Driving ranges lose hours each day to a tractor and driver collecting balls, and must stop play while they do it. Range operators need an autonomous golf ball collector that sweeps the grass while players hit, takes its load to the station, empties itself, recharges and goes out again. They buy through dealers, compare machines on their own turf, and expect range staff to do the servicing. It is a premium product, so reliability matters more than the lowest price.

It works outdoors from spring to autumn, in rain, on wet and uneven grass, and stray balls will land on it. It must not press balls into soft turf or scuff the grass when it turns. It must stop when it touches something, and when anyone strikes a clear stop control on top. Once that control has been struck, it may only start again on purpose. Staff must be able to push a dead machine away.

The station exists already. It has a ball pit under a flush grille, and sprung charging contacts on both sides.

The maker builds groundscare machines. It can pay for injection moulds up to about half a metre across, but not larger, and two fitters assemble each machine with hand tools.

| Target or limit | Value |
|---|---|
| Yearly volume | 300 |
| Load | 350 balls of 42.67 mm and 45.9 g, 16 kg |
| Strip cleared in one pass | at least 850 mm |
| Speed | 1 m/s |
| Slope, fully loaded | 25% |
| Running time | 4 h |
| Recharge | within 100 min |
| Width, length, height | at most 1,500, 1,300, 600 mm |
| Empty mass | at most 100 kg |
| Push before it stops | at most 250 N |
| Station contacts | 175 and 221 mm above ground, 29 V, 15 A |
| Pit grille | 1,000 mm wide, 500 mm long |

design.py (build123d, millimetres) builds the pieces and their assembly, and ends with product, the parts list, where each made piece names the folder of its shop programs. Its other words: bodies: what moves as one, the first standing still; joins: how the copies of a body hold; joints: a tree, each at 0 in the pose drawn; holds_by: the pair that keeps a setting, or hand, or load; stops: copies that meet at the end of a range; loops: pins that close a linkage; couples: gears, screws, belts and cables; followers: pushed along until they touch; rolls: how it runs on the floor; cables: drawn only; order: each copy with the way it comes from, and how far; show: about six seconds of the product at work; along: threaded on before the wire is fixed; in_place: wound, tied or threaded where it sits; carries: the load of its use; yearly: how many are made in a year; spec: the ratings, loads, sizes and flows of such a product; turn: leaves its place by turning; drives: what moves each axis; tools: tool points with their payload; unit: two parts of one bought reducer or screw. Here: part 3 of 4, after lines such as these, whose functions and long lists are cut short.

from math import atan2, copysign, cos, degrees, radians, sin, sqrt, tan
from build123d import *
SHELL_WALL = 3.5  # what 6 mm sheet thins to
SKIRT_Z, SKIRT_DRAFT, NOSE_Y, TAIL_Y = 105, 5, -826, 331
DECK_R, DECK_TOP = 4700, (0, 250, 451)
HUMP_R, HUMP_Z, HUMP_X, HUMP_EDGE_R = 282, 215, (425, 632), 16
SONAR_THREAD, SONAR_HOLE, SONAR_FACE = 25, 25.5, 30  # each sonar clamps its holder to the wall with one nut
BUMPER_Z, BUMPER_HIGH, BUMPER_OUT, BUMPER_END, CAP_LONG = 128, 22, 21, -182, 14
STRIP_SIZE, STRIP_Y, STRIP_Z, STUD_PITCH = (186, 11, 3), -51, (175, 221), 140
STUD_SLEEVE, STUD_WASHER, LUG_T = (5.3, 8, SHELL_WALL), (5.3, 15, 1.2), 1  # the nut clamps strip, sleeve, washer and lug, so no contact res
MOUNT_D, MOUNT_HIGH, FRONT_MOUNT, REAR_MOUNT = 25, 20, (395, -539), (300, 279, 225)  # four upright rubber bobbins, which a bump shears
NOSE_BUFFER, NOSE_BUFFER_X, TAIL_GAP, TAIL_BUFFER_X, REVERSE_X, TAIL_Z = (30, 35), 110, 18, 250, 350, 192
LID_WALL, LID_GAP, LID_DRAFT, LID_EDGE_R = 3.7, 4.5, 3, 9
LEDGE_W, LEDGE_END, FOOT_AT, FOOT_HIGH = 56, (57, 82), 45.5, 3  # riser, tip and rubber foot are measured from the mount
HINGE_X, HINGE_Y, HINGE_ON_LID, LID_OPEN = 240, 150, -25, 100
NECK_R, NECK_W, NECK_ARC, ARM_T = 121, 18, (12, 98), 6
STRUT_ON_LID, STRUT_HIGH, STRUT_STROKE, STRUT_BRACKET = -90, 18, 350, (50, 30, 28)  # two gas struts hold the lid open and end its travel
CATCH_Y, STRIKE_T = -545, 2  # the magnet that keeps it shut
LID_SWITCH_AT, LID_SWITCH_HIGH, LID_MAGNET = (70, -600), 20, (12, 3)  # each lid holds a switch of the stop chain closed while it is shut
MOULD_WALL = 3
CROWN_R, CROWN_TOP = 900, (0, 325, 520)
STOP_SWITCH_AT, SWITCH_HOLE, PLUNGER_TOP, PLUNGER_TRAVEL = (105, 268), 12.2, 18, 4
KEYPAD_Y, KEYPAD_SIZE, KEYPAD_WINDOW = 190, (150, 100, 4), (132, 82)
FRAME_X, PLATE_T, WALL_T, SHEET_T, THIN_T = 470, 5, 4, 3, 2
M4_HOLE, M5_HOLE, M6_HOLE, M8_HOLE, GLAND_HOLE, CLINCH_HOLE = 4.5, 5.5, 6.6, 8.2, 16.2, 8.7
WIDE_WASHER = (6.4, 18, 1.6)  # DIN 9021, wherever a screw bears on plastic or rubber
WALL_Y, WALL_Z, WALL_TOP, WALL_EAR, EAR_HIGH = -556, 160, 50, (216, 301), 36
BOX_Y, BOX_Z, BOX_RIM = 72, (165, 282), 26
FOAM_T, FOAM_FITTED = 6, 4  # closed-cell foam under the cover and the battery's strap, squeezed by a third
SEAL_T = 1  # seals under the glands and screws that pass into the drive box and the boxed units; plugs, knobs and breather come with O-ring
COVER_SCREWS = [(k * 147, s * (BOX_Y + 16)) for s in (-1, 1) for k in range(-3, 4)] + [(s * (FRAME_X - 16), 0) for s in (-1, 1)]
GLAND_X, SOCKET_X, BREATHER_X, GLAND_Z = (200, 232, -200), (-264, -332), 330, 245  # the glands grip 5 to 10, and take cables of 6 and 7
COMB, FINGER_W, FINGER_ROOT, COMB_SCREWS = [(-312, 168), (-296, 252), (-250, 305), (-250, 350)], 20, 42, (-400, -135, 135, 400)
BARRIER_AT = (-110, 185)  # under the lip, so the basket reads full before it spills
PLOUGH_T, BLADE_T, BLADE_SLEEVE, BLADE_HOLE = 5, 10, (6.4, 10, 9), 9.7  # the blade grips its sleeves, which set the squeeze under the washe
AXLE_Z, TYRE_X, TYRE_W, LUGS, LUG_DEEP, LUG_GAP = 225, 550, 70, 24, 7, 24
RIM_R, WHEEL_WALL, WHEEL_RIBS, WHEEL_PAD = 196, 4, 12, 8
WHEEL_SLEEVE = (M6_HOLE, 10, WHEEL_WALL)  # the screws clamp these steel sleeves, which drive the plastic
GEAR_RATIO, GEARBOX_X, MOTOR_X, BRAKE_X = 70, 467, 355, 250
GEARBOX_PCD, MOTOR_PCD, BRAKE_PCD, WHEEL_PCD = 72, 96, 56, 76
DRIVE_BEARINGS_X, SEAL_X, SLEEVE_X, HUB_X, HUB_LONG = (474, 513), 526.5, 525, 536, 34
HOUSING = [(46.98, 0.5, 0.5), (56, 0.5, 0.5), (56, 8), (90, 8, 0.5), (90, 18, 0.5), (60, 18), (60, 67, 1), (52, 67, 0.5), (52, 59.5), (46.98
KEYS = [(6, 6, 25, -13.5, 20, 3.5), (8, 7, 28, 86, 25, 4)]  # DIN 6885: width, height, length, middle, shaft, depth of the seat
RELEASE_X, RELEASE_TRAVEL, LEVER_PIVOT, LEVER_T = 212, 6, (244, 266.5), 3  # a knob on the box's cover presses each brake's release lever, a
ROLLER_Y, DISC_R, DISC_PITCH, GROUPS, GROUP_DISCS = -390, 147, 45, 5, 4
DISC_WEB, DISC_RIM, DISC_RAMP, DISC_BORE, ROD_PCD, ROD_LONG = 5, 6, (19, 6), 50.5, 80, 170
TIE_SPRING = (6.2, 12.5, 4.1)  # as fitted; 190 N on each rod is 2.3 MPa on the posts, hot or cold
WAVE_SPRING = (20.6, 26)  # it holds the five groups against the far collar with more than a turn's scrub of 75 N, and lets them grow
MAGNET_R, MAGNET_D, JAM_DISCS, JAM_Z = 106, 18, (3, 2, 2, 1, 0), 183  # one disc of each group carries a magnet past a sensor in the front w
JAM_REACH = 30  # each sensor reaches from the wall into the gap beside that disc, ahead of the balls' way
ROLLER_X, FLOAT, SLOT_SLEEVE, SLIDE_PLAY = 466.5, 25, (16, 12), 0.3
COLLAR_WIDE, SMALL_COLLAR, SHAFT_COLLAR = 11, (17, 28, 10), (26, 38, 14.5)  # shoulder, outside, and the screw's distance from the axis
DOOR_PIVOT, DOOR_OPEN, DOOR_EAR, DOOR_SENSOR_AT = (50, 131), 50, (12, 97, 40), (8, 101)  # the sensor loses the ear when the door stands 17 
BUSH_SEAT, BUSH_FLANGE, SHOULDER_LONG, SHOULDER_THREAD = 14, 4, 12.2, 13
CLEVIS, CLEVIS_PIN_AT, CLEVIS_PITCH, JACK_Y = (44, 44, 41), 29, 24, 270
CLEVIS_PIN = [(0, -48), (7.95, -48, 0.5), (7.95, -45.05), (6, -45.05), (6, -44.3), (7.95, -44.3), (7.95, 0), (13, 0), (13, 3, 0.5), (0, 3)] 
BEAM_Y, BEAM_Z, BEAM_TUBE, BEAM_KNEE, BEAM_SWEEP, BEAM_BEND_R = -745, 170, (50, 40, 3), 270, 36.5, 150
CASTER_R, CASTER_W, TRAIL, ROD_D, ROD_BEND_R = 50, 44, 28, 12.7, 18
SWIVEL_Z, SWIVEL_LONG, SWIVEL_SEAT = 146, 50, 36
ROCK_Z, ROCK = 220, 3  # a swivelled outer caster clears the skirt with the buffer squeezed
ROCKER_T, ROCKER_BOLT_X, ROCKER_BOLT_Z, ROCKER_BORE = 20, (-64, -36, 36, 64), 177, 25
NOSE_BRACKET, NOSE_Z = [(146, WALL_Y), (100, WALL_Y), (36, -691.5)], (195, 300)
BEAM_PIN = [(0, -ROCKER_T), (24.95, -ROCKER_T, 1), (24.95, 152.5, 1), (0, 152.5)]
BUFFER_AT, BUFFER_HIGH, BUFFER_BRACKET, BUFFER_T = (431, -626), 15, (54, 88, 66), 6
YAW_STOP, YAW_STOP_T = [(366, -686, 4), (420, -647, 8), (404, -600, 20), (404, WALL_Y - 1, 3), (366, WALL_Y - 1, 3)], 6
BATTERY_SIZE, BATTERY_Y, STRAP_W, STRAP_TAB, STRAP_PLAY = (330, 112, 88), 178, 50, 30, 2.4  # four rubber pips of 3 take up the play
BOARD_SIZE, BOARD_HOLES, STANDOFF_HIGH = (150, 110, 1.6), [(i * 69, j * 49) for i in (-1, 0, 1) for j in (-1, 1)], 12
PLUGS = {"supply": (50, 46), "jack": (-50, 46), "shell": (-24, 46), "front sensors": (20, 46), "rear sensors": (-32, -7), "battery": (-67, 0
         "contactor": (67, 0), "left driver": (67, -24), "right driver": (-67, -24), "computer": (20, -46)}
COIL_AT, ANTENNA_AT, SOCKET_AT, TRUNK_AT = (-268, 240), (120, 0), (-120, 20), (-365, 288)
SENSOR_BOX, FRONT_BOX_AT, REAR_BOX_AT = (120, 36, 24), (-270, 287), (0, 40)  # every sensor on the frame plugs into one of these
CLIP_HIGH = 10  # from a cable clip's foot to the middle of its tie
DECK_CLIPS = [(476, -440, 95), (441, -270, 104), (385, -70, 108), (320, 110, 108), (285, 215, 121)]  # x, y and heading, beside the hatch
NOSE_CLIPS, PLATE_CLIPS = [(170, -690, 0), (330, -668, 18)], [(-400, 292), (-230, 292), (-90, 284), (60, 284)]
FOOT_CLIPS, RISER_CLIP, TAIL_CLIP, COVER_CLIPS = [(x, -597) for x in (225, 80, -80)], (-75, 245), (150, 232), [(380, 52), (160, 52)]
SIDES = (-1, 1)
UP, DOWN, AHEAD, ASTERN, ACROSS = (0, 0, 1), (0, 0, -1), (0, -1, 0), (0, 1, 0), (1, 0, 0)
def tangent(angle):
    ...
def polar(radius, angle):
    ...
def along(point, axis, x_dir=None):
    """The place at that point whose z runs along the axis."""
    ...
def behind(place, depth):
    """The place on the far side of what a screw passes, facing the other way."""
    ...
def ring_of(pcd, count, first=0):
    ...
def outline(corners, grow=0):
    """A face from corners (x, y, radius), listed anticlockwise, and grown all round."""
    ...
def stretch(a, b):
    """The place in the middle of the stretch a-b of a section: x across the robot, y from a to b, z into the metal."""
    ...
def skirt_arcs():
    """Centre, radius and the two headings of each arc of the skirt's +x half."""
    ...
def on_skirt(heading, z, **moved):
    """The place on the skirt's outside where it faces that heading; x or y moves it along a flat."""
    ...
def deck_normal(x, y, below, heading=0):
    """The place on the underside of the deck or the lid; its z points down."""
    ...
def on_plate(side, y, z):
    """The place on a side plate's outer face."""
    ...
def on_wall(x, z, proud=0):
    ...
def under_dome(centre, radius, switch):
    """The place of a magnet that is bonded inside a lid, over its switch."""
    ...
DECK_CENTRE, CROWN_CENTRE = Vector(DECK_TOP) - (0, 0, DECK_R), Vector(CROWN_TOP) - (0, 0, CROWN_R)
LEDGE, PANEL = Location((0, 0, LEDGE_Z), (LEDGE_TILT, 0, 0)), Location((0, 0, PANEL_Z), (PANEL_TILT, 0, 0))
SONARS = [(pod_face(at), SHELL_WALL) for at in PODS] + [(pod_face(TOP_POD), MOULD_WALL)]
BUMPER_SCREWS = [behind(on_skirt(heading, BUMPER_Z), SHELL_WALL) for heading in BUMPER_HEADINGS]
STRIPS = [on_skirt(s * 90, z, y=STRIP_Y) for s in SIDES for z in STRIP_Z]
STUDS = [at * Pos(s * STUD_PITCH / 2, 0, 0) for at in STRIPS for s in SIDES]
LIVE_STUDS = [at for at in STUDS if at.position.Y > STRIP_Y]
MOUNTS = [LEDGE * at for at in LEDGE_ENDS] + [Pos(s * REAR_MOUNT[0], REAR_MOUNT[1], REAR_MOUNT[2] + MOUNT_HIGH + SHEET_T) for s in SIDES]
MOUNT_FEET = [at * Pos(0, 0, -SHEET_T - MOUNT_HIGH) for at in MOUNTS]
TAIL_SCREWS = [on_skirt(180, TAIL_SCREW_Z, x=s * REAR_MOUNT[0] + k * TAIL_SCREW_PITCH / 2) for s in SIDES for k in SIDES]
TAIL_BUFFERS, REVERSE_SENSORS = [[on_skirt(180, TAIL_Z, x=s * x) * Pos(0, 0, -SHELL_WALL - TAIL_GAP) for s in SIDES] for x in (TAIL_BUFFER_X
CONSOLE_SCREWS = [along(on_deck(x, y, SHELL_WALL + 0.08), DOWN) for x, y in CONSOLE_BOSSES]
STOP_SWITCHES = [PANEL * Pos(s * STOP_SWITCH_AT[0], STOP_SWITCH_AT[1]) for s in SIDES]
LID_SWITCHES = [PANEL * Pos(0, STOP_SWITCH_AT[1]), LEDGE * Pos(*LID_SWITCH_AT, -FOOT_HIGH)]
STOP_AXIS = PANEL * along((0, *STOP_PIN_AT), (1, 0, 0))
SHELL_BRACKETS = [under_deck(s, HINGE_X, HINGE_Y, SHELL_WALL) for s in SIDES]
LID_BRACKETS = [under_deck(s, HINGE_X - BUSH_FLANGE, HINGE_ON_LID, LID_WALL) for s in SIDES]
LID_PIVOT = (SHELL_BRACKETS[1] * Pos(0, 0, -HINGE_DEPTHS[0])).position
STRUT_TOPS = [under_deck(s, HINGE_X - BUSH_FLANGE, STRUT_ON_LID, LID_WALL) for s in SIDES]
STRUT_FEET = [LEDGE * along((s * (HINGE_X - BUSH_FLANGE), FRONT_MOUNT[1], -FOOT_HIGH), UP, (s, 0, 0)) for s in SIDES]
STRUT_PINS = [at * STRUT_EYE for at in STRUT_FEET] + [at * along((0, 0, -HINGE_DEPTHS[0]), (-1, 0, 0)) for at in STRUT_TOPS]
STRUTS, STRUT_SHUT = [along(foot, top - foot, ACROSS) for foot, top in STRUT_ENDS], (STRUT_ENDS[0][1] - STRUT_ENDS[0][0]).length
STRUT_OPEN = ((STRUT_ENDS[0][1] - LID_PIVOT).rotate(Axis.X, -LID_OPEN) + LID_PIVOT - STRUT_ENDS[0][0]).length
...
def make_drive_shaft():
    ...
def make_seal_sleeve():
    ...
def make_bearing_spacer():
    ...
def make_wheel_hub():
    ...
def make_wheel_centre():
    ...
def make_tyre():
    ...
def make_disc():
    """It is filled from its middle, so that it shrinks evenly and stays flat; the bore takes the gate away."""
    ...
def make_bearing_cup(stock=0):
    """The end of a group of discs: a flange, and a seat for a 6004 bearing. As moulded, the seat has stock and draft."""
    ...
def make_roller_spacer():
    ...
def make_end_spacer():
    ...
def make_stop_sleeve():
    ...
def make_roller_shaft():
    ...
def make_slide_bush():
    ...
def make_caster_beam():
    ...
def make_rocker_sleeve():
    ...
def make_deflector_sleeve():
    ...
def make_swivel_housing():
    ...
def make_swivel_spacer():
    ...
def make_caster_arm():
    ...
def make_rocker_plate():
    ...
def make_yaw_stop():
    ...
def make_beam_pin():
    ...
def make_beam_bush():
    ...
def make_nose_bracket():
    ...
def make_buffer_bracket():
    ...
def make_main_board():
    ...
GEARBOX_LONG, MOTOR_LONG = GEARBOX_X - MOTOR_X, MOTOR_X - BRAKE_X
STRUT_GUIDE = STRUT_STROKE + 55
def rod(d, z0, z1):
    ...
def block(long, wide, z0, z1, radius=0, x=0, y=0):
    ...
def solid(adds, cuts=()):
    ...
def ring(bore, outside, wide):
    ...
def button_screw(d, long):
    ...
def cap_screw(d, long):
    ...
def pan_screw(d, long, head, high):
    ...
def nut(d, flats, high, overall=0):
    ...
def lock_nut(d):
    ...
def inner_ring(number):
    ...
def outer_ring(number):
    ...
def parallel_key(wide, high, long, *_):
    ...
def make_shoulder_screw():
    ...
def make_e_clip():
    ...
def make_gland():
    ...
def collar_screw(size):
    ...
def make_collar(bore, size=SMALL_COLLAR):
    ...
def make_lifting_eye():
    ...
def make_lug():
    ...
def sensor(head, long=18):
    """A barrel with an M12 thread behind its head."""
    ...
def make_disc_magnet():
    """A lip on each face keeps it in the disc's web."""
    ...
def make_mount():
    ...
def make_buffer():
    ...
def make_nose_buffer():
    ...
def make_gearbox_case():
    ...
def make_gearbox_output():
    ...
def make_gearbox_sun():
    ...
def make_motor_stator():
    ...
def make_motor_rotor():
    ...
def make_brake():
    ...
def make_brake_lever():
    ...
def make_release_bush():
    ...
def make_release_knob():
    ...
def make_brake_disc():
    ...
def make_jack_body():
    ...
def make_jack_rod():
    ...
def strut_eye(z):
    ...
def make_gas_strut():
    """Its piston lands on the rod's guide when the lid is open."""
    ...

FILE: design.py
def make_strut_rod():
    (eye, bore), piston = strut_eye(STRUT_SHUT), STRUT_GUIDE - (STRUT_OPEN - STRUT_SHUT)
    return solid([eye, rod(8, piston, STRUT_SHUT), rod(15, piston - 10, piston)], [bore])


def make_catch():
    """Its head swivels to lie flat on the strike."""
    return solid([CATCH.inverse() * STRIKE * rod(22, STRIKE_T, 10), rod(6, -42, 0)])


def make_cable_clip():
    tie = along((0, 0, CLIP_HIGH), ACROSS)
    return solid([block(19, 19, 0, 4, 2), tie * rod(13.5, -2, 2)], [tie * rod(11, -2, 2)])


def make_caster_tyre():
    with BuildPart() as part:
        revolve(Plane.XZ * outline([(36, -CASTER_W / 2), (CASTER_R, -CASTER_W / 2, 6), (CASTER_R, CASTER_W / 2, 6), (36, CASTER_W / 2)]), Axis.Z)
    return part.part


def make_caster_hub():
    half = [(17.1, 19), (34, 19), (38, 8), (62, 8), (66, 19), (72, 19)]
    return turned([(d, -z) for d, z in half] + half[::-1] + [(17.1, 6.1), (23, 6.1), (23, -6.1), (17.1, -6.1)])


def make_caster_race():
    return solid([rod(17, -20, 20), rod(22, -6, 6)], [rod(ROD_D + 0.15, -20, 20)])


def bumper_section():
    """A half round on a back that leans with the skirt."""
    lean, half = tangent(SKIRT_DRAFT), BUMPER_HIGH / 2
    out = BUMPER_OUT + (BUMPER_Z - SKIRT_Z) * lean
    return outline([(half * lean + 0.03, -half), (out, -half, half - 0.1), (out, half, half - 0.1), (0.03 - half * lean, half)])


def make_bumper():
    end = on_skirt(90, BUMPER_Z, y=BUMPER_END).position
    with BuildPart() as part:
        line = (Pos(0, 0, BUMPER_Z) * skirt_plan((SKIRT_Z - BUMPER_Z) * tangent(SKIRT_DRAFT))).edges().filter_by(lambda e: e.center().Y < BUMPER_END)
        flank = skirt_arcs()[2][0].Y
        path = Wire([*line, *[Edge.make_line((s * end.X, flank, BUMPER_Z), (s * end.X, end.Y, BUMPER_Z)) for s in SIDES]])
        sweep(Plane(end, x_dir=ACROSS, z_dir=AHEAD) * bumper_section(), path)
        add([at * rod(5, -16, 0) for at in BUMPER_SCREWS], mode=Mode.SUBTRACT)
    return part.part


def make_bumper_cap():
    """It starts at the bumper's end, on the skirt's face."""
    with BuildPart() as part:
        extrude(Plane.YZ * outline([(-14, 0), (14, 0), (14, 23, 13), (-14, 23, 13)]), CAP_LONG / 2, both=True)
    return part.part


def make_sonar():
    return solid([rod(SONAR_FACE, 2, 4.5), rod(SONAR_THREAD, -22, 2), rod(12, -32, -22)])


def make_switch_body():
    low = PLUNGER_TOP - PLUNGER_TRAVEL - 22
    return solid([rod(17, 0, 5), rod(12, -22, 0)], [rod(6.1, low, 5), rod(9, low, low + PLUNGER_TRAVEL + 3)])


def make_switch_plunger():
    return solid([rod(6, PLUNGER_TOP - 22, PLUNGER_TOP), rod(8.8, PLUNGER_TOP - 22, PLUNGER_TOP - 19)])


def make_corner_seal(side):
    """A bead of sealant that fills a corner of the drive box."""
    (low, high), x, y = BOX_Z, FRAME_X - 5, side * BOX_Y
    bead = solid([block(10, 11, low, high, x=x, y=y - side * 5.5), block(BOX_RIM, 13, high - 5, high, x=FRAME_X - BOX_RIM / 2, y=y - side * 2.5)], [make_drive_box()])
    return bead.solids().sort_by(SortBy.VOLUME)[-1]


def make_keypad():
    long, wide, high = KEYPAD_SIZE
    keys = [block(14, 11, high, high + 0.8, 2, x=20 * i, y=-4 - 15 * j) for i in range(-2, 3) for j in range(3)]
    return solid([block(long, wide, 0, high, 8), block(KEYPAD_WINDOW[0] - 4, KEYPAD_WINDOW[1] - 6, -10, 0, 5), *keys], [block(96, 32, high - 0.8, high, 2, y=26)])


def make_battery():
    long, wide, high = BATTERY_SIZE
    return solid([block(long, wide, 0, high, 8), *[Pos(x, 42) * rod(16, high, high + 8) for x in (140, 100, -100, -140)]])


def make_coil():
    """Its axis stands upright, since it is the upright field that turns over at the wire."""
    return solid([block(190, 44, 0, WALL_T, 4), block(30, 44, 0, 24), along((0, 0, 36), ASTERN) * rod(44, -25, 25)], [Pos(s * 82, 0) * rod(M6_HOLE, 0, WALL_T) for s in SIDES])


def unit(name):
    """A boxed unit with two tapped holes in its base."""
    _, _, (long, wide, high), pitch = UNITS[name]
    adds, cuts = [block(long, wide, 0, high, 4)], [Pos(s * pitch / 2, 0) * rod(4, 0, 8) for s in SIDES]
    if name in ("Motor driver", "Computer"):
        cuts += [block(4, wide, high - 6, high, x=8 * k) for k in range(-3, 4)]  # cooling fins
    if name == "Main switch":
        adds += [rod(28, -10, 0), block(30, 8, -24, -10, 3)]
    if name == "Fuse holder":
        adds += [rod(20, -16, 0)]
    return solid(adds, cuts)


# ======== Where every copy lies
def each(outer, inner):
    return [a * b for a in outer for b in inner]


def at_x(*distances):
    return each(AXLES, [Pos(0, 0, x) for x in distances])


def corner_clips(side):
    """The clips that lead the cables of one flank behind the wheel: on the housing's cheek, on its back, and on the tail."""
    cheek = Plane((side * HUMP_X[1], 0, SKIRT_Z), x_dir=ASTERN, z_dir=(side, 0, tangent(SKIRT_DRAFT))).location * Pos(200, side * 85)
    back = Plane((side * 560, *tuple(polar(HUMP_R, 3) + (0, HUMP_Z))[:2]), x_dir=(-side, 0, 0), z_dir=(0, 1, tangent(3))).location * Pos(0, -side * 25)
    return [behind(at, SHELL_WALL) for at in (cheek, back, on_skirt(180, 312, x=side * 300) * Rot(0, 0, 90 - 90 * side))]


ALL_BOLTS = [bolt for bolts in BOLTS.values() for bolt in bolts]
UNIT_SEALS = [at for places in UNIT_SCREWS.values() for at in places]
SHOULDER_SEATS = PIVOTS + [(at, SHEET_T) for at in STRUT_PINS]
# Cable clips, by side; their x runs toward the box or the junction box that the cables go to
ON_DECK = {s: [deck_normal(s * x, y, SHELL_WALL, 90 + s * (heading - 90)) for x, y, heading in NOSE_CLIPS * (s > 0) + DECK_CLIPS] for s in SIDES}
ON_FLANK = {s: [behind(on_skirt(-90, 140, y=y) * Rot(0, 0, 180), SHELL_WALL) for y in (-120, 20) if s < 0] + corner_clips(s) for s in SIDES}
ON_PLATE = [along(on_plate(-1, *at).position, (-1, 0, 0), ASTERN) for at in PLATE_CLIPS]
ON_FOOT = [along((*at, WALL_Z + WALL_T), UP, (-1, 0, 0)) for at in FOOT_CLIPS]
ON_RISE = {s: [along(on_plate(s, *RISER_CLIP).position, (s, 0, 0), UP)] for s in SIDES}
ON_TAIL = {s: [along((s * FRAME_X, *TAIL_CLIP), (-s, 0, 0), (0, -1, 1))] for s in SIDES}
ON_COVER = {s: [along((s * x, y, COVER_Z + SHEET_T), UP, (-s, 0, 0)) for x, y in COVER_CLIPS] for s in SIDES}
CLIPS = {"Shell-1": [at for s in SIDES for at in ON_DECK[s] + ON_FLANK[s]], "Side plate-1": ON_PLATE + ON_RISE[-1] + ON_TAIL[-1], "Side plate-2": ON_RISE[1] + ON_TAIL[1],
         "Front wall-1": ON_FOOT, "Box cover-1": ON_COVER[-1] + ON_COVER[1]}
CUPS, BARRIERS, DOOR_SENSOR = each(GROUP_PLACES, CUP_PLACES), [behind(on_plate(s, *BARRIER_AT), PLATE_T) for s in SIDES], behind(on_plate(-1, *DOOR_SENSOR_AT), PLATE_T)
CLEVIS_PINS = [at * along((CLEVIS[0] / 2, 0, -CLEVIS_PIN_AT), (1, 0, 0), UP) for at in CLEVISES]
ROLLER_ENDS = [along((s * ROLLER_X, ROLLER_Y, DISC_R), (s, 0, 0), ASTERN) for s in SIDES]
SHAFT_COLLARS = [at * Pos(0, 0, -COLLAR_WIDE) for at in ROLLER_ENDS]
TIE_SEATS = each(CUPS, ring_of(ROD_PCD, 3))
TIE_SPRINGS = each(CUPS[1::2], ring_of(ROD_PCD, 3))
WHEEL_HOLES = each(at_x(TYRE_X + WHEEL_PAD + WHEEL_WALL), ring_of(WHEEL_PCD, 6))
SHAFT_ENDS = at_x(HUB_X + HUB_LONG) + [behind(ROCK_PIN, ROCKER_T), ROCK_PIN * Pos(0, 0, BEAM_PIN[-1][1])]
BUFFERS = [behind(Pos(s * BUFFER_AT[0], BUFFER_AT[1], BUFFER_Z), 0) for s in SIDES] + TAIL_BUFFERS
STUD_SEATS = [behind(at, SHELL_WALL) for at in STUDS]
LUGS_ON_STUDS = [behind(at, SHELL_WALL + STUD_WASHER[2]) * Rot(0, 0, 180 * (at.position.X < 0)) for at in LIVE_STUDS]  # each points aft

# What one nut clamps to a wall: the nut, and the place and the wall's thickness of each copy
BULKHEAD = {"Stop switch": ("Switch nut", [(at, MOULD_WALL) for at in STOP_SWITCHES]), "Lid switch": ("Switch nut", list(zip(LID_SWITCHES, (MOULD_WALL, SHEET_T)))),
            "Light barrier": ("Switch nut", [(at, PLATE_T) for at in BARRIERS]), "Door sensor": ("Switch nut", [(DOOR_SENSOR, PLATE_T)]),
            "Jam sensor": ("Switch nut", [(at, WALL_T) for at in JAM_SENSORS]), "Reverse sensor": ("Switch nut", [(at, SHEET_T) for at in REVERSE_SENSORS]),
            "Gland": ("Gland nut", [*[(at * Pos(0, 0, SEAL_T), SEAL_T + SHEET_T) for at in GLANDS], (TRUNK_GLAND, WALL_T), (JACK_GLAND, SHEET_T)]), "Breather": ("Gland nut", [(at, SHEET_T) for at in BREATHERS]),
            "Antenna": ("Gland nut", [(COVER_PORTS[0], SHEET_T)]), "Shell plug": ("Gland nut", [(COVER_PORTS[1], SHEET_T)]),
            "Signal plug": ("Gland nut", [(at, SHEET_T) for at in [*SOCKETS, COVER_PORTS[2]]]), "Release bush": ("Gland nut", [(at, SHEET_T) for at in COVER_PORTS[3:]]),
            "Lifting eye": ("Eye nut", [(at, SHEET_T) for at in EYES])}
SWIVEL_BEARINGS = each([Pos(at) for at in STEMS], [Pos(0, 0, SWIVEL_Z + 8) * Rot(180, 0, 0), Pos(0, 0, SWIVEL_Z + SWIVEL_LONG - 8)])
STEM_COLLARS, AXLE_COLLARS = [at * Pos(0, 0, 8) for at in SWIVEL_BEARINGS], each(CASTER_AXLES, [behind(Location(), 20), Pos(0, 0, 20)])
PLACES = {
    **dict.fromkeys(["Shell", "Console", "Bumper", "Front wall", "Drive box", "Battery tray", "Comb bar", "Comb", "Front comb", "Basket", "Door", "Nose bracket"], [Location()]),
    **{name: [at for at, _ in seats] for name, (_, seats) in BULKHEAD.items()},
    **{name: [behind(*seat) for kind, seats in BULKHEAD.values() if kind == name for seat in seats] for name in ("Switch nut", "Gland nut", "Eye nut")},
    "Service lid": [LEDGE], "Ledge bar": [LEDGE], "Lid foot": [behind(at * Pos(FOOT_AT, 0), 0) for at in MOUNTS[:2]], "Stop lid": [PANEL], "Stop pin": [STOP_AXIS], "Keypad": [PANEL * Pos(0, KEYPAD_Y)],
    "Stop plunger": STOP_SWITCHES, "Release knob": COVER_PORTS[3:],
    "Lid magnet": [under_dome(CROWN_CENTRE, CROWN_R - MOULD_WALL, LID_SWITCHES[0]), under_dome(DECK_CENTRE, DECK_R - LID_WALL, LID_SWITCHES[1])],
    "Console screw": CONSOLE_SCREWS,
    "Sonar holder": [at for at, _ in SONARS], "Sonar": [at for at, _ in SONARS], "Sonar nut": [behind(at, wall) for at, wall in SONARS],
    "Bumper cap": [on_skirt(s * 90, BUMPER_Z, y=BUMPER_END + CAP_LONG / 2) for s in SIDES],
    "M5 screw": BUMPER_SCREWS + [Pos(x, y, COVER_Z + SHEET_T) for x, y in COVER_SCREWS], "Cover spacer": [Pos(x, y, BOX_Z[1]) for x, y in COVER_SCREWS],
    "Charge strip": STRIPS, "Stud": [behind(at, -STRIP_SIZE[2]) for at in STUDS], "Stud sleeve": [behind(at, 0) for at in STUDS], "Stud washer": STUD_SEATS,
    "Lug": LUGS_ON_STUDS, "Stud nut": [seat * Pos(0, 0, STUD_WASHER[2] + LUG_T * (at in LIVE_STUDS)) for at, seat in zip(STUDS, STUD_SEATS)],
    "Hinge bracket": SHELL_BRACKETS + LID_BRACKETS + STRUT_TOPS, "Strut bracket": STRUT_FEET, "Gas strut": STRUTS, "Strut rod": STRUTS,
    "Lid catch": [CATCH], "Strike": [STRIKE] + [behind(at, -TAIL_GAP) for at in REVERSE_SENSORS], "Catch nut": [CATCH_SEAT, behind(CATCH_SEAT, SHEET_T)],
    "Cable clip": [at for clips in CLIPS.values() for at in clips],
    "Hinge arm": [along((s * (HINGE_X - BUSH_FLANGE - ARM_T / 2), LID_PIVOT.Y, LID_PIVOT.Z), (1, 0, 0), ASTERN) for s in SIDES],
    "Rubber mount": MOUNT_FEET, "Mount screw": MOUNTS, "Buffer": BUFFERS, "Buffer bracket": BUFFER_BRACKETS, "Tail bracket": [Pos(s * REAR_MOUNT[0], 0) for s in SIDES],
    "Mount nut": [behind(at, t) for at, t in zip(MOUNT_FEET + BUFFERS, (WALL_T, WALL_T, SHEET_T, SHEET_T, BUFFER_T, BUFFER_T, SHEET_T, SHEET_T))],
    "Side plate": [along((s * (FRAME_X + PLATE_T / 2), 0, 0), (1, 0, 0), ASTERN) for s in SIDES],
    "Frame screw": [at for at, grip in ALL_BOLTS if grip <= 10], "Long screw": [at for at, grip in ALL_BOLTS if grip > 10], "Frame nut": [at for at, _ in FRAME_NUTS],
    "Wide washer": TAIL_SCREWS + [at * Pos(0, 0, BLADE_SLEEVE[2]) for seats in BLADE_SEATS.values() for at in seats], "Blade sleeve": [at for seats in BLADE_SEATS.values() for at in seats],
    "Shoulder screw": [at for at, _ in SHOULDER_SEATS], "Pivot bush": [at * Pos(0, 0, BUSH_FLANGE) for at, _ in PIVOTS], "Pivot nut": [behind(at, t) for at, t in SHOULDER_SEATS],
    **dict.fromkeys(["Left corner seal", "Right corner seal"], [Location(), Rot(0, 0, 180)]),
    "Box gasket": [Pos(0, 0, (BOX_Z[1] + COVER_Z - FOAM_T) / 2)], "Box cover": [Pos(0, 0, COVER_Z)], "Clinch nut": [behind(Pos(x, y, BOX_Z[1]), SHEET_T) for x, y in COVER_SCREWS],
    "Main board": [BOARD], "Standoff": [Pos(x, y, BOX_Z[0]) for x, y in BOARD_HOLES],
    "Board screw": [BOARD * Pos(x, y, BOARD_SIZE[2]) for x, y in BOARD_HOLES],
    **{name: places for name, (places, *_) in UNITS.items()}, "Unit seal": UNIT_SEALS, "Unit screw": [at * Pos(0, 0, SEAL_T) for at in UNIT_SEALS],
    "Box seal": [at * Pos(0, 0, -SEAL_T) for at, _ in BOLTS["box"]], "Gland seal": GLANDS,
    "Battery": [Pos(0, BATTERY_Y, TRAY_TOP)], "Battery pad": [Pos(0, BATTERY_Y, TRAY_TOP + STRAP_HIGH - (FOAM_T + FOAM_FITTED) / 2)], "Battery strap": [Pos(0, BATTERY_Y, TRAY_TOP)],
    "Strap pip": [along(Vector(0, BATTERY_Y, TRAY_TOP + STRAP_HIGH - 18) + way * (size / 2 + STRAP_PLAY), way) for size, axis in zip(BATTERY_SIZE, (ACROSS, ASTERN)) for way in (Vector(axis), -Vector(axis))],
    "Wire coil": [on_wall(*COIL_AT)], "Ball counter": [stretch(*COMB[1:3]) * Pos(0, 20, THIN_T)],
    **dict.fromkeys(["Gearbox", "Gearbox output", "Gearbox sun", "Bearing housing", "Drive shaft"], at_x(GEARBOX_X)),
    **dict.fromkeys(["Motor stator", "Motor rotor"], at_x(MOTOR_X)), **dict.fromkeys(["Brake", "Brake disc", "Brake lever"], at_x(BRAKE_X)),
    "Gearbox screw": each(at_x(GEARBOX_X + HOUSING[4][1]), ring_of(GEARBOX_PCD, 4, 45)),
    "Motor screw": [behind(at, 8) for at in each(at_x(MOTOR_X), ring_of(MOTOR_PCD, 4, 45))], "Brake screw": [behind(at, 30) for at in each(at_x(BRAKE_X), ring_of(BRAKE_PCD, 3, 90))],
    **dict.fromkeys(["Drive bearing inner", "Drive bearing outer"], at_x(*DRIVE_BEARINGS_X)), "Bearing spacer": at_x(GEARBOX_X + HOUSING[-1][1]), "Lip seal": at_x(SEAL_X), "Seal sleeve": at_x(SLEEVE_X),
    "Gearbox key": each(at_x(GEARBOX_X), key_places()[:1]), "Hub key": each(at_x(GEARBOX_X), key_places()[1:]), "Wheel hub": at_x(HUB_X),
    "End washer": SHAFT_ENDS + [at * Pos(0, 0, SLOT_SLEEVE[1]) for at in ROLLER_ENDS], "End screw": [at * Pos(0, 0, 4) for at in SHAFT_ENDS],
    "Wheel centre": at_x(TYRE_X), "Tyre": at_x(TYRE_X), "Wheel sleeve": [behind(at, 0) for at in WHEEL_HOLES], "Wheel washer": WHEEL_HOLES, "Wheel screw": [at * Pos(0, 0, WIDE_WASHER[2]) for at in WHEEL_HOLES],
    "Wheel guard": GUARDS + REAR_GUARDS, "Guard blade": GUARD_BLADES, "Deflector blade": DEFLECTOR_BLADES,
    "Roller shaft": [ROLLER], "Stop sleeve": ROLLER_ENDS, "Slide bush": ROLLER_ENDS, "Roller screw": [at * Pos(0, 0, SLOT_SLEEVE[1] + 4) for at in ROLLER_ENDS],
    "Disc": each(GROUP_PLACES, DISC_PLACES), "Disc magnet": DISC_MAGNETS, "Bearing cup": CUPS, "Roller spacer": CUPS[1:-1:2], "End spacer": CUPS[:1], "Wave spring": CUPS[-1:], "Shaft collar": SHAFT_COLLARS,
    **dict.fromkeys(["Roller bearing inner", "Roller bearing outer"], [at * Pos(0, 0, -12) for at in CUPS]),
    "Tie rod": each(GROUP_PLACES, [at * Pos(0, 0, (ROD_LONG + TIE_SPRING[2]) / 2) for at in ring_of(ROD_PCD, 3)]),
    "Tie spring": TIE_SPRINGS, "Tie nut": [at * Pos(0, 0, TIE_SPRING[2] * (at in TIE_SPRINGS)) for at in TIE_SEATS],
    "Clevis": CLEVISES, "Clevis pin": CLEVIS_PINS, "E clip": [at * Pos(0, 0, CLEVIS_PIN[3][1] + 0.025) for at in CLEVIS_PINS], "Jack": [JACK], "Jack rod": [JACK],
    "Caster beam": [BEAM], "Rocker plate": [along((0, BEAM_BACK, ROCK_Z), ASTERN, (-1, 0, 0))], "Beam pin": [ROCK_PIN],
    "Beam bush": [behind(along((0, NOSE_BRACKET[-1][1], ROCK_Z), ASTERN), WALL_T) * Rot(180, 0, 0), behind(on_wall(0, ROCK_Z), WALL_T) * Rot(180, 0, 0)],
    "Rocker screw": ROCKER_BOLTS, "Deflector screw": [at * Pos(0, 0, YAW_STOP_T) for at in DEFLECTOR_SCREWS], "Yaw stop": [Pos(0, 0, BEAM_TOP + YAW_STOP_T / 2) * Rot(0, turn, 0) for turn in (180, 0)],
    "Nose buffer": [behind(at, BEAM_TUBE[0]) for at in NOSE_BOLTS], "Buffer screw": NOSE_BOLTS,
    "Rocker sleeve": [behind(at, 0) for at in ROCKER_BOLTS + NOSE_BOLTS], "Deflector sleeve": [behind(at, 0) for at in DEFLECTOR_SCREWS],
    "Beam nut": [behind(at, BEAM_TUBE[0] + ROCKER_T) for at in ROCKER_BOLTS] + [behind(at, BEAM_TUBE[1] + PLOUGH_T) for at in DEFLECTOR_SCREWS],
    "Right deflector": DEFLECTORS[:1], "Left deflector": DEFLECTORS[1:],
    "Swivel housing": [Pos(at + (0, 0, SWIVEL_Z)) for at in STEMS], "Caster arm": [Pos(at) for at in STEMS],
    **dict.fromkeys(["Swivel bearing inner", "Swivel bearing outer"], SWIVEL_BEARINGS),
    "Swivel spacer": [Pos(at + (0, 0, SWIVEL_Z + 8)) for at in STEMS], "Stem collar": STEM_COLLARS, "Axle collar": AXLE_COLLARS,
    "Collar screw": each(STEM_COLLARS + AXLE_COLLARS, [collar_screw(SMALL_COLLAR)]) + each(SHAFT_COLLARS, [collar_screw(SHAFT_COLLAR)]),
    **dict.fromkeys(["Caster tyre", "Caster hub", "Caster race"], CASTER_AXLES),
}


def placed(name, piece):
    return [at * piece for at in PLACES[name]]


if __name__ == "__main__":
    assembly = Compound(children=[
        *placed("Shell", make_shell()),  # Shell
        *placed("Service lid", make_service_lid()),  # Service lid
        *placed("Ledge bar", make_ledge_bar()),  # Ledge bar
        *placed("Lid foot", solid([rod(10, -FOOT_HIGH, 0)])),  # Lid foot
        *placed("Console", make_console()),  # Console
        *placed("Stop lid", make_stop_lid()),  # Stop lid
        *placed("Stop pin", make_stop_pin()),  # Stop pin
        *placed("Keypad", make_keypad()),  # Keypad
        *placed("Stop switch", make_switch_body()),  # Stop switch
        *placed("Stop plunger", make_switch_plunger()),  # Stop plunger
        *placed("Switch nut", nut(12, 18, 6)),  # Switch nut
        *placed("Lid switch", sensor(LID_SWITCH_HIGH)),  # Lid switch
        *placed("Lid magnet", solid([rod(LID_MAGNET[0], 0, LID_MAGNET[1])])),  # Lid magnet
        *placed("Console screw", pan_screw(4.2, 13, 8, 3.4)),  # Console screw
        *placed("Sonar holder", make_sonar_holder()),  # Sonar holder
        *placed("Sonar", make_sonar()),  # Sonar
        *placed("Sonar nut", nut(SONAR_THREAD, 32, 6)),  # Sonar nut
        *placed("Bumper", make_bumper()),  # Bumper
        *placed("Bumper cap", make_bumper_cap()),  # Bumper cap
        *placed("M5 screw", button_screw(5, 12)),  # M5 screw
        *placed("Charge strip", make_charge_strip()),  # Charge strip
        *placed("Stud", solid([rod(5, 0, 20)])),  # Stud
        *placed("Stud sleeve", ring(*STUD_SLEEVE)),  # Stud sleeve
        *placed("Stud washer", ring(*STUD_WASHER)),  # Stud washer
        *placed("Lug", make_lug()),  # Lug
        *placed("Stud nut", lock_nut(5)),  # Stud nut
        *placed("Hinge bracket", make_hinge_bracket()),  # Hinge bracket
        *placed("Hinge arm", make_hinge_arm()),  # Hinge arm
        *placed("Strut bracket", make_strut_bracket()),  # Strut bracket
        *placed("Gas strut", make_gas_strut()),  # Gas strut
        *placed("Strut rod", make_strut_rod()),  # Strut rod
        *placed("Lid catch", make_catch()),  # Lid catch
        *placed("Strike", solid([rod(25, 0, STRIKE_T)])),  # Strike
        *placed("Catch nut", nut(6, 10, 3)),  # Catch nut
        *placed("Cable clip", make_cable_clip()),  # Cable clip
        *placed("Rubber mount", make_mount()),  # Rubber mount
        *placed("Mount screw", button_screw(6, 12)),  # Mount screw
        *placed("Mount nut", lock_nut(6)),  # Mount nut
        *placed("Tail bracket", make_tail_bracket()),  # Tail bracket
        *placed("Side plate", make_side_plate()),  # Side plate
        *placed("Front wall", make_front_wall()),  # Front wall
        *placed("Drive box", make_drive_box()),  # Drive box
        *placed("Left corner seal", make_corner_seal(1)),  # Left corner seal
        *placed("Right corner seal", make_corner_seal(-1)),  # Right corner seal
        *placed("Box gasket", make_box_gasket()),  # Box gasket
        *placed("Box cover", make_box_cover()),  # Box cover
        *placed("Cover spacer", ring(5.3, 8, FOAM_FITTED)),  # Cover spacer
        *placed("Clinch nut", solid([rod(8.7, 0, 2), rod(6.4, -0.9, 0)], [rod(5, -0.9, 2)])),  # Clinch nut
        *placed("Battery tray", make_battery_tray()),  # Battery tray
        *placed("Comb bar", make_comb_bar()),  # Comb bar
        *placed("Comb", make_comb()),  # Comb
        *placed("Front comb", make_front_comb()),  # Front comb
        *placed("Lifting eye", make_lifting_eye()),  # Lifting eye
        *placed("Eye nut", nut(8, 13, 6.8)),  # Eye nut
        *placed("Basket", make_basket()),  # Basket
        *placed("Wheel guard", make_wheel_guard()),  # Wheel guard
        *placed("Guard blade", make_guard_blade()),  # Guard blade
        *placed("Blade sleeve", ring(*BLADE_SLEEVE)),  # Blade sleeve
        *placed("Wide washer", ring(*WIDE_WASHER)),  # Wide washer
        *placed("Frame screw", button_screw(6, 16)),  # Frame screw
        *placed("Long screw", button_screw(6, 25)),  # Long screw
        *placed("Frame nut", solid([rod(11, 0, 4), rod(CLINCH_HOLE, -0.9, 0)], [rod(6, -0.9, 4)])),  # Frame nut
        *placed("Shoulder screw", make_shoulder_screw()),  # Shoulder screw
        *placed("Pivot bush", make_pivot_bush()),  # Pivot bush
        *placed("Pivot nut", nut(8, 13, 6.8)),  # Pivot nut
        *placed("Gearbox", make_gearbox_case()),  # Gearbox
        *placed("Gearbox output", make_gearbox_output()),  # Gearbox output
        *placed("Gearbox sun", make_gearbox_sun()),  # Gearbox sun
        *placed("Gearbox screw", cap_screw(6, 30)),  # Gearbox screw
        *placed("Motor stator", make_motor_stator()),  # Motor stator
        *placed("Motor rotor", make_motor_rotor()),  # Motor rotor
        *placed("Motor screw", cap_screw(5, 16)),  # Motor screw
        *placed("Brake", make_brake()),  # Brake
        *placed("Brake disc", make_brake_disc()),  # Brake disc
        *placed("Brake lever", make_brake_lever()),  # Brake lever
        *placed("Release bush", make_release_bush()),  # Release bush
        *placed("Release knob", make_release_knob()),  # Release knob
        *placed("Brake screw", cap_screw(4, 35)),  # Brake screw
        *placed("Bearing housing", make_bearing_housing()),  # Bearing housing
        *placed("Drive shaft", make_drive_shaft()),  # Drive shaft
        *placed("Drive bearing inner", inner_ring(6005)),  # Drive bearing inner
        *placed("Drive bearing outer", outer_ring(6005)),  # Drive bearing outer
        *placed("Bearing spacer", make_bearing_spacer()),  # Bearing spacer
        *placed("Lip seal", ring(32, 52, 7)),  # Lip seal
        *placed("Seal sleeve", make_seal_sleeve()),  # Seal sleeve
        *placed("Gearbox key", parallel_key(*KEYS[0])),  # Gearbox key
        *placed("Hub key", parallel_key(*KEYS[1])),  # Hub key
        *placed("Wheel hub", make_wheel_hub()),  # Wheel hub
        *placed("End washer", ring(8.4, 32, 4)),  # End washer
        *placed("End screw", cap_screw(8, 20)),  # End screw
        *placed("Wheel centre", make_wheel_centre()),  # Wheel centre
        *placed("Tyre", make_tyre()),  # Tyre
        *placed("Wheel sleeve", ring(*WHEEL_SLEEVE)),  # Wheel sleeve
        *placed("Wheel washer", ring(*WIDE_WASHER)),  # Wheel washer
        *placed("Wheel screw", cap_screw(6, 16)),  # Wheel screw
        *placed("Roller shaft", make_roller_shaft()),  # Roller shaft
        *placed("Stop sleeve", make_stop_sleeve()),  # Stop sleeve
        *placed("Slide bush", make_slide_bush()),  # Slide bush
        *placed("Shaft collar", make_collar(20, SHAFT_COLLAR)),  # Shaft collar
        *placed("Roller screw", cap_screw(8, 30)),  # Roller screw
        *placed("Disc", make_disc()),  # Disc
        *placed("Disc magnet", make_disc_magnet()),  # Disc magnet
        *placed("Bearing cup", make_bearing_cup()),  # Bearing cup
        *placed("Roller bearing inner", inner_ring(6004)),  # Roller bearing inner
        *placed("Roller bearing outer", outer_ring(6004)),  # Roller bearing outer
        *placed("Roller spacer", make_roller_spacer()),  # Roller spacer
        *placed("End spacer", make_end_spacer()),  # End spacer
        *placed("Wave spring", ring(*WAVE_SPRING, END_GAP)),  # Wave spring
        *placed("Tie rod", solid([rod(6, -ROD_LONG, 0)])),  # Tie rod
        *placed("Tie spring", ring(*TIE_SPRING)),  # Tie spring
        *placed("Tie nut", lock_nut(6)),  # Tie nut
        *placed("Door", make_door()),  # Door
        *placed("Clevis", make_clevis()),  # Clevis
        *placed("Clevis pin", turned(CLEVIS_PIN)),  # Clevis pin
        *placed("E clip", make_e_clip()),  # E clip
        *placed("Jack", make_jack_body()),  # Jack
        *placed("Jack rod", make_jack_rod()),  # Jack rod
        *placed("Nose bracket", make_nose_bracket()),  # Nose bracket
        *placed("Beam bush", make_beam_bush()),  # Beam bush
        *placed("Beam pin", make_beam_pin()),  # Beam pin
        *placed("Rocker plate", make_rocker_plate()),  # Rocker plate
        *placed("Rocker screw", cap_screw(6, 80)),  # Rocker screw
        *placed("Rocker sleeve", make_rocker_sleeve()),  # Rocker sleeve
        *placed("Deflector sleeve", make_deflector_sleeve()),  # Deflector sleeve
        *placed("Caster beam", make_caster_beam()),  # Caster beam
        *placed("Left deflector", make_left_deflector()),  # Left deflector
        *placed("Right deflector", make_right_deflector()),  # Right deflector
        *placed("Deflector blade", make_deflector_blade()),  # Deflector blade
        *placed("Yaw stop", make_yaw_stop()),  # Yaw stop
        *placed("Deflector screw", cap_screw(6, 60)),  # Deflector screw
        *placed("Beam nut", lock_nut(6)),  # Beam nut
        *placed("Buffer bracket", make_buffer_bracket()),  # Buffer bracket
        *placed("Buffer", make_buffer()),  # Buffer
        *placed("Nose buffer", make_nose_buffer()),  # Nose buffer
        *placed("Buffer screw", cap_screw(6, 60)),  # Buffer screw
        *placed("Swivel housing", make_swivel_housing()),  # Swivel housing
        *placed("Swivel bearing inner", inner_ring(6001)),  # Swivel bearing inner
        *placed("Swivel bearing outer", outer_ring(6001)),  # Swivel bearing outer
        *placed("Caster arm", make_caster_arm()),  # Caster arm
        *placed("Swivel spacer", make_swivel_spacer()),  # Swivel spacer
        *placed("Stem collar", make_collar(12)),  # Stem collar
        *placed("Axle collar", make_collar(ROD_D)),  # Axle collar
        *placed("Collar screw", cap_screw(4, 10)),  # Collar screw
        *placed("Caster tyre", make_caster_tyre()),  # Caster tyre
        *placed("Caster hub", make_caster_hub()),  # Caster hub
        *placed("Caster race", make_caster_race()),  # Caster race
        *placed("Battery", make_battery()),  # Battery
        *placed("Battery pad", make_battery_pad()),  # Battery pad
        *placed("Battery strap", make_battery_strap()),  # Battery strap
        *placed("Strap pip", solid([rod(10, -FOOT_HIGH, 0)])),  # Strap pip
        *placed("Main board", make_main_board()),  # Main board
        *placed("Standoff", ring(3, 4.2, STANDOFF_HIGH)),  # Standoff
        *placed("Board screw", pan_screw(3, 8, 5.6, 2.4)),  # Board screw
        *placed("Motor driver", unit("Motor driver")),  # Motor driver
        *placed("Contactor", unit("Contactor")),  # Contactor
        *placed("Minus bar", unit("Minus bar")),  # Minus bar
        *placed("Computer", unit("Computer")),  # Computer
        *placed("Fuse holder", unit("Fuse holder")),  # Fuse holder
        *placed("Main switch", unit("Main switch")),  # Main switch
        *placed("Junction box", unit("Junction box")),  # Junction box
        *placed("Front sensor box", unit("Front sensor box")),  # Front sensor box
        *placed("Rear sensor box", unit("Rear sensor box")),  # Rear sensor box
        *placed("Unit screw", button_screw(4, 10)),  # Unit screw
        *placed("Unit seal", ring(4.1, 7.2, SEAL_T)),  # Unit seal
        *placed("Box seal", ring(6.2, 10, SEAL_T)),  # Box seal
        *placed("Gland seal", ring(GLAND_HOLE, 21, SEAL_T)),  # Gland seal
        *placed("Gland", make_gland()),  # Gland
        *placed("Gland nut", nut(16, 22, 5)),  # Gland nut
        *placed("Antenna", solid([turned([(0, 0), (70, 0), (70, 22, 12), (0, 22)]), rod(16, -14, 0)])),  # Antenna
        *placed("Shell plug", solid([rod(26, 0, 8), rod(22, 8, 40), rod(16, -14, 0)])),  # Shell plug
        *placed("Signal plug", solid([rod(20, 0, 6), rod(15, 6, 36), rod(16, -12, 0)])),  # Signal plug
        *placed("Breather", solid([rod(20, 0, 9), rod(16, -10, 0)])),  # Breather
        *placed("Wire coil", make_coil()),  # Wire coil
        *placed("Light barrier", sensor(3)),  # Light barrier
        *placed("Jam sensor", sensor(JAM_REACH, 24)),  # Jam sensor
        *placed("Door sensor", sensor(2)),  # Door sensor
        *placed("Reverse sensor", sensor(8)),  # Reverse sensor
        *placed("Ball counter", solid([block(600, 14, 0, 2, 2)])),  # Ball counter
    ])


# ======== Helpers for the lists below
def copies(name, *numbers):
    """The names of those copies, or of all."""
    return [f"{name}-{n}" for n in numbers or range(1, len(PLACES[name]) + 1)]


def share(name, k, parts):
    """The numbers of the kth of so many equal shares of a piece's copies."""
    count = len(PLACES[name]) // parts
    return range(k * count + 1, (k + 1) * count + 1)


def numbers_of(name, places):
    """The numbers of the copies that lie at those places."""
    return [PLACES[name].index(at) + 1 for at in places]


def shares(names, k, parts):
    return [copy for name in names for copy in copies(name, *share(name, k, parts))]


def bolt_screws(name):
    """Which screw that set of bolts takes, and their numbers."""
    piece = "Frame screw" if BOLTS[name][0][0] in PLACES["Frame screw"] else "Long screw"
    return piece, *numbers_of(piece, [at for at, _ in BOLTS[name]])


def bolt_copies(name):
    return copies(*bolt_screws(name)) + copies("Frame nut", *numbers_of("Frame nut", [behind(*bolt) for bolt in BOLTS[name]]))


def put(names, way=None, travel=60):
    step = {"put": [names] if isinstance(names, str) else names}
    return [{**step, "from": [round(v, 6) for v in way], "travel": travel} if way else step]

def fit(name, *numbers, travel=20, way=1):
    """Steps that put those copies in, each along its own axis."""
    ways = {}
    for n, copy in zip(numbers or range(1, len(PLACES[name]) + 1), copies(name, *numbers)):
        ways.setdefault(tuple(round(v * way, 6) for v in PLACES[name][n - 1].z_axis.direction), []).append(copy)
    return [step for axis, names in ways.items() for step in put(names, axis, travel)]


def lead_in(name, numbers, travel, *onward):
    """Steps for copies that lie in a corner: each leaves along its axis, and then by those moves."""
    return [{"put": [f"{name}-{n}"], "path": [[round(v * travel, 6) for v in PLACES[name][n - 1].z_axis.direction], *map(list, onward)]} for n in numbers]


def with_nuts(copy):
    """A sheet, and the clinch nuts that are pressed into it."""
    return put(copy) + fit("Frame nut", *[n for n, (_, host) in enumerate(FRAME_NUTS, 1) if host == copy], travel=6)


def with_clips(copy):
    return fit("Cable clip", *numbers_of("Cable clip", CLIPS[copy]), travel=14)


def bolt(name):
    return fit(*bolt_screws(name), travel=26)


def nut_up(name, *numbers, travel=24):
    """The nuts of those copies, or of all."""
    kind, seats = BULKHEAD[name]
    return fit(kind, *numbers_of(kind, [behind(*seats[n - 1]) for n in numbers or range(1, len(seats) + 1)]), travel=travel)


def through_wall(name, *numbers, travel=24):
    return fit(name, *numbers, travel=travel) + nut_up(name, *numbers, travel=travel)


def blade_steps(name, k, copy=None):
    """A blade is screwed to its carrier through two sleeves."""
    seats = BLADE_SEATS[name][2 * k:2 * k + 2]
    sleeves = numbers_of("Blade sleeve", seats)
    return (put(copy or f"{name.capitalize()}-{k + 1}", seats[0].z_axis.direction, 20) + fit("Blade sleeve", *sleeves)
            + fit("Wide washer", *[n + len(TAIL_SCREWS) for n in sleeves]) + fit("Long screw", *sleeves, travel=26))


def screw_down(name):
    numbers = [UNIT_SEALS.index(at) + 1 for at in UNIT_SCREWS[name]]
    return fit("Unit seal", *numbers, travel=6) + fit("Unit screw", *numbers, travel=14)


def group(name, *steps):
    return [{"group": name, "steps": [step for some in steps for step in some]}]


def bearing(name, n):
    return [f"{name} bearing inner-{n}", f"{name} bearing outer-{n}"]


def drive_steps(k):
    n, out, inward = k + 1, (SIDES[k], 0, 0), (-SIDES[k], 0, 0)
    return (group(f"gearmotor {n}", put(shares(["Gearbox", "Gearbox output", "Gearbox sun"], k, 2)), put(shares(["Motor stator", "Motor rotor"], k, 2), inward, 40), fit("Motor screw", *share("Motor screw", k, 2), travel=120),
                  put(shares(["Brake", "Brake disc", "Brake lever"], k, 2), inward, 40), fit("Brake screw", *share("Brake screw", k, 2), travel=40))
            + [{"put": [f"@gearmotor {n}"], "path": [[-SIDES[k] * 30, 0, 0], [0, 0, 200]]}]
            + group(f"shaft {n}", put(f"Drive shaft-{n}"), put(bearing("Drive", 2 * k + 1), out, 100), put(f"Bearing spacer-{n}", out, 90), fit("Gearbox key", n))
            + group(f"axle {n}", put(f"Bearing housing-{n}"), put(bearing("Drive", 2 * k + 2), out, 30), put(f"@shaft {n}", inward, 120),
                    fit("Lip seal", n, travel=50), fit("Seal sleeve", n, travel=50), fit("Hub key", n))
            + put(f"@axle {n}", out, 80) + fit("Gearbox screw", *share("Gearbox screw", k, 2), travel=120) + fit("Wheel hub", n, travel=50) + fit("End washer", n) + fit("End screw", n, travel=25))


def disc_steps(k):
    left, right = (1, 0, 0), (-1, 0, 0)
    return group(f"discs {k + 1}", put(f"Bearing cup-{2 * k + 1}"),
                 *[put(disc, left) + put(f"Disc magnet-{k + 1}", left, 10) * (n == JAM_DISCS[k]) for n, disc in enumerate(shares(["Disc"], k, GROUPS))], put(f"Bearing cup-{2 * k + 2}", left),
                 fit("Tie rod", *share("Tie rod", k, GROUPS), travel=180), fit("Tie spring", *share("Tie spring", k, GROUPS)), fit("Tie nut", *share("Tie nut", k, GROUPS)),
                 put(bearing("Roller", 2 * k + 1), right, 30), put(bearing("Roller", 2 * k + 2), left, 30))


def collar(kind, n, travel):
    on_axle = kind == "Axle"
    return put(f"{kind} collar-{n}", ACROSS if on_axle else UP, travel) + fit("Collar screw", n + on_axle * len(STEM_COLLARS))


def caster_steps(k):
    n = k + 1
    return (group(f"swivel {n}", put(f"Swivel housing-{n}"), put(bearing("Swivel", 2 * k + 1), DOWN, 20), put(f"Swivel spacer-{n}", UP), put(bearing("Swivel", 2 * k + 2), UP, 20)) + put(f"@swivel {n}", DOWN)
            + group(f"caster {n}", put(f"Caster arm-{n}"), collar("Stem", 2 * k + 1, 90), collar("Axle", 2 * k + 1, 90),
                    put(shares(["Caster tyre", "Caster hub", "Caster race"], k, len(STEMS)), (1, 0, 0), 70), collar("Axle", 2 * k + 2, 20))
            + put(f"@caster {n}", DOWN, 80) + collar("Stem", 2 * k + 2, 20))


def cable(d, *points, finish="black rubber"):
    """A cable along straight runs with rounded corners; a point lies on the frame unless it is given as (body, point)."""
    stops = [(p[0], Vector(p[1])) if isinstance(tuple(p)[0], str) else ("frame", Vector(p)) for p in points]
    runs = [b[1] - a[1] for a, b in zip(stops, stops[1:])]
    through = [(*stops[0], runs[0])]
    for k, ((body, at), a, b) in enumerate(zip(stops[1:], runs, runs[1:])):
        reach = min(6 * d * tangent(a.get_angle(b) / 2), a.length * (0.48 if k else 0.9), b.length * (0.48 if k < len(runs) - 2 else 0.9))
        through += [(body, at - a.normalized() * reach, a), (body, at + b.normalized() * reach, b)][:2 if reach > 0.1 else 1]
    through.append((*stops[-1], runs[-1]))
    return {"d": d, "finish": finish, "through": [[body, [round(v, 2) for v in at], [round(v, 3) for v in way.normalized()]] for body, at, way in through]}


def tail(place, *depths):
    """Points on a part's axis, so far behind its origin."""
    return [(place * Pos(0, 0, -depth)).position for depth in depths]


def tied(clips, place, runs=(0,)):
    """A cable's points in those clips, or so far before and after them; each of four places in a tie takes one cable."""
    return [(at * Pos(run, 0, CLIP_HIGH) * Rot(90 * place, 0, 0) * Pos(0, 0, 2.9)).position for at in clips for run in runs]


def charge_lead(s, k, lug):
    """From the lower or the upper strip of a flank, round the wheel's housing to the junction box."""
    cheek, back, rear = [tied([clip], 2 - s * (2 * k - 1), (-24, 24)) for clip in ON_FLANK[s][-3:]]
    return cable(5, *[(lug * Pos(x, 0, z)).position for x, z in ((24, 4), (50, 4), (80, 16))], *cheek, (s * 608, 268, 197 + 8 * k), *back, (s * 490, 269, 202 + 8 * k), (s * 420, 272, 273 + 9 * k), *rear,
                 (s * 130, 292, 312 + 12 * k), (s * 70, 292, 312 + 12 * k), finish=("black rubber", "red rubber")[k])


def to_plug(name, z, dx=0):
    """The last two points of a cable that comes down on a plug of the main board."""
    x, y = PLUGS[name]
    return [(x + dx, y, z), (x + dx, y, BOARD.position.Z + BOARD_SIZE[2])]


def through_gland(k, outside=128, inside=46):
    return [(GLAND_X[k], y, GLAND_Z) for y in (outside, BOX_Y + 12, inside)]


def to_port(column, row, reach):
    """The last two points of a cable that comes from ahead to a socket of the front sensor box."""
    x, z = FRONT_BOX_AT[0] + 16 * column, FRONT_BOX_AT[1] + 8 * row
    return [(x, WALL_Y - SENSOR_BOX[2] - ahead, z) for ahead in (reach, 0)]


def over_cover(side, place):
    """A cable's way along the box's cover, to the end of the rear sensor box."""
    points = tied(ON_COVER[side], place)
    return [*points, (side * SENSOR_BOX[0] / 2, *tuple(points[-1])[1:])]


def hinge(name, on, at, axis, **more):
    return {"name": name, "type": "hinge", "on": on, "moves": name, "at": list(at), "axis": list(axis), **more}


def made(folder, material, finish, **more):
    return {"folder": folder, "material": material, "finish": finish, **more}


def bought(name, finish=None, grams=None, **more):
    return {"bought": name, **({"finish": finish} if finish else {}), **({"grams": grams} if grams else {}), **more}


def thread(d, pitch, place, start, end, male=False):
    return {"male": male, "d": d, "pitch": pitch, "from": list((place * Pos(0, 0, start)).position), "to": list((place * Pos(0, 0, end)).position)}


def boxed(name, label, finish, grams):
    return bought(label, finish, grams, threads=[thread(4, 0.7, Pos(s * UNITS[name][3] / 2, 0), 0, 8) for s in SIDES])


HERE, HANDS = Location(), ("right", "left")  # the robot's right is -x
CORNER_SEALS = copies("Left corner seal") + copies("Right corner seal")
GREEN, ALUMINIUM, STAINLESS = "#15533c plastic", "aluminium", "stainless steel"
SHEET, BAR, INOX, ACETAL = "aluminium 5052-H32", "aluminium 6061-T6", "stainless steel 304", "acetal (POM)"
GEARBOX = f"planetary gearbox size 80, three stages, {GEAR_RATIO}:1, keyed hollow output"
MOTOR = "brushless motor 24 V 250 W 3000 rpm with Hall sensors"
BRAKE = "spring-applied brake 24 V 8 W 1.5 N m with hand-release lever"
RELEASE = f"sealed push knob M16 IP67, stroke {RELEASE_TRAVEL}, locks at both ends"
JACK_UNIT = "linear actuator 24 V 30 W 500 N IP66, stroke 50, self-locking screw, two adjustable limit switches"
STRUT = f"gas strut 8/18, 50 N, stroke {STRUT_STROKE}, {STRUT_OPEN:.0f} between eyes of 10, damped in any position"
LID_CATCH = "pot magnet 22, 40 N, swivel head on an M6 stud"
CASTER = "caster wheel 100 x 44, rubber tyre, two sealed bearings, for an axle of 1/2 inch"
STOP_SWITCH = "plunger switch M12 IP67 24 V 3 A, normally closed, positive opening, spring return 6 N, opens within 2 of its 4 mm"
EDGE = "sensing safety edge EPDM 22 x 23 on its rail, 8k2, with end caps"

product = {
    "name": "Autonomous golf ball collector",
    "yearly": 300,
    "pieces": {
        "Shell": made("shell", "ABS", GREEN),  # UV-stabilised, coloured through
        "Service lid": made("service_lid", "ABS", GREEN),
        "Ledge bar": made("ledge_bar", SHEET, "black paint"),
        "Console": made("console", "ASA", GREEN),
        "Stop lid": made("stop_lid", "ASA", "#e02a18 plastic"),
        "Stop pin": made("stop_pin", INOX, STAINLESS),
        "Sonar holder": made("sonar_holder", ACETAL, "black plastic"),
        "Charge strip": made("charge_strip", INOX, STAINLESS),
        "Hinge bracket": made("hinge_bracket", SHEET, ALUMINIUM),
        "Hinge arm": made("hinge_arm", SHEET, ALUMINIUM),
        "Strut bracket": made("strut_bracket", SHEET, ALUMINIUM),
        "Tail bracket": made("tail_bracket", SHEET, ALUMINIUM),
        "Side plate": made("side_plate", SHEET, ALUMINIUM),
        "Front wall": made("front_wall", SHEET, ALUMINIUM),
        "Drive box": made("drive_box", SHEET, ALUMINIUM),
        "Box cover": made("box_cover", SHEET, ALUMINIUM),
        "Box gasket": made("box_gasket", "foam", "black rubber"),
        "Battery tray": made("battery_tray", SHEET, ALUMINIUM),
        "Battery strap": made("battery_strap", SHEET, ALUMINIUM),
        "Battery pad": made("battery_pad", "foam", "black rubber"),
        "Comb bar": made("comb_bar", SHEET, ALUMINIUM),
        "Comb": made("comb", INOX, STAINLESS),
        "Front comb": made("front_comb", SHEET, ALUMINIUM),
        "Basket": made("basket", SHEET, ALUMINIUM),
        "Door": made("door", SHEET, ALUMINIUM),
        "Clevis": made("clevis", SHEET, ALUMINIUM),
        "Pivot bush": made("pivot_bush", ACETAL, "white plastic"),
        "Wheel guard": made("wheel_guard", SHEET, ALUMINIUM),
        "Left deflector": made("left_deflector", SHEET, ALUMINIUM),
        "Right deflector": made("right_deflector", SHEET, ALUMINIUM),
        "Guard blade": made("guard_blade", "rubber", "light grey rubber"),
        "Deflector blade": made("deflector_blade", "rubber", "light grey rubber"),
        "Bearing spacer": made("bearing_spacer", BAR, ALUMINIUM),
        "Bearing housing": made("bearing_housing", BAR, ALUMINIUM),
        "Drive shaft": made("drive_shaft", "stainless steel 420", STAINLESS),
        "Seal sleeve": made("seal_sleeve", "stainless steel 303", STAINLESS),
        "Wheel hub": made("wheel_hub", BAR, ALUMINIUM),
        "Wheel centre": made("wheel_centre", "PA6-GF30", "#237a48 plastic"),
        "Tyre": made("tyre", "rubber NR", "black rubber"),
        "Slide bush": made("slide_bush", ACETAL, "white plastic"),
        "Roller shaft": made("roller_shaft", INOX, STAINLESS),
        "Stop sleeve": made("stop_sleeve", "stainless steel 303", STAINLESS),
        "Roller spacer": made("roller_spacer", BAR, ALUMINIUM),
        "End spacer": made("end_spacer", BAR, ALUMINIUM),
        "Disc": made("disc", "HDPE", "black plastic"),
        "Bearing cup": made("bearing_cup", "PA6-GF30", "black plastic"),
        "Nose bracket": made("nose_bracket", SHEET, ALUMINIUM),
        "Buffer bracket": made("buffer_bracket", INOX, STAINLESS),
        "Beam bush": made("beam_bush", ACETAL, "white plastic"),
        "Beam pin": made("beam_pin", "stainless steel 303", STAINLESS),
        "Yaw stop": made("yaw_stop", SHEET, ALUMINIUM),
        "Rocker plate": made("rocker_plate", BAR, ALUMINIUM),
        "Caster beam": made("caster_beam", "aluminium 6063-T6", ALUMINIUM),
        "Rocker sleeve": made("rocker_sleeve", BAR, ALUMINIUM),
        "Deflector sleeve": made("deflector_sleeve", BAR, ALUMINIUM),
        "Swivel housing": made("swivel_housing", BAR, ALUMINIUM),
        "Swivel spacer": made("swivel_spacer", BAR, ALUMINIUM),
        "Caster arm": made("caster_arm", "stainless steel 420", STAINLESS),
        "Main board": made("main_board", "FR4", "green"),

        "Gearbox": bought(GEARBOX, "blackened steel", 2300, threads=[thread(6, 1, at, 0, -14) for at in ring_of(GEARBOX_PCD, 4, 45)] + [thread(5, 0.8, at, -GEARBOX_LONG, 12 - GEARBOX_LONG) for at in ring_of(MOTOR_PCD, 4, 45)]),
        "Gearbox output": bought(GEARBOX, "steel", 600), "Gearbox sun": bought(GEARBOX, "steel", 110),
        "Motor stator": bought(MOTOR, "black paint", 1250, threads=[thread(4, 0.7, at, -MOTOR_LONG, 8 - MOTOR_LONG) for at in ring_of(BRAKE_PCD, 3, 90)]), "Motor rotor": bought(MOTOR, "steel", 600),
        "Brake": bought(BRAKE, "zinc steel", 380), "Brake disc": bought(BRAKE, "dark grey plastic", 30), "Brake lever": bought(BRAKE, "zinc steel", 10),
        "Release bush": bought(RELEASE, STAINLESS, 45, threads=[thread(16, 1.5, HERE, 0, -14, True)]), "Release knob": bought(RELEASE, "yellow plastic", 20),
        "Jack": bought(JACK_UNIT, "dark grey paint", 850), "Jack rod": bought(JACK_UNIT, STAINLESS, 200),
        "Gas strut": bought(STRUT, "black paint", 210), "Strut rod": bought(STRUT, "chrome", 160),
        "Lid catch": bought(LID_CATCH, "zinc steel", 35, threads=[thread(6, 1, HERE, -4, -42, True)]), "Strike": bought("self-adhesive steel disc 25 x 2 for magnets", "zinc steel", 8),
        "Cable clip": bought("self-adhesive tie mount 19 x 19 with its cable tie", "black plastic", 2),
        "Cover spacer": bought(f"spacer 5.3 x 8 x {FOAM_FITTED}", ALUMINIUM, 0.3),
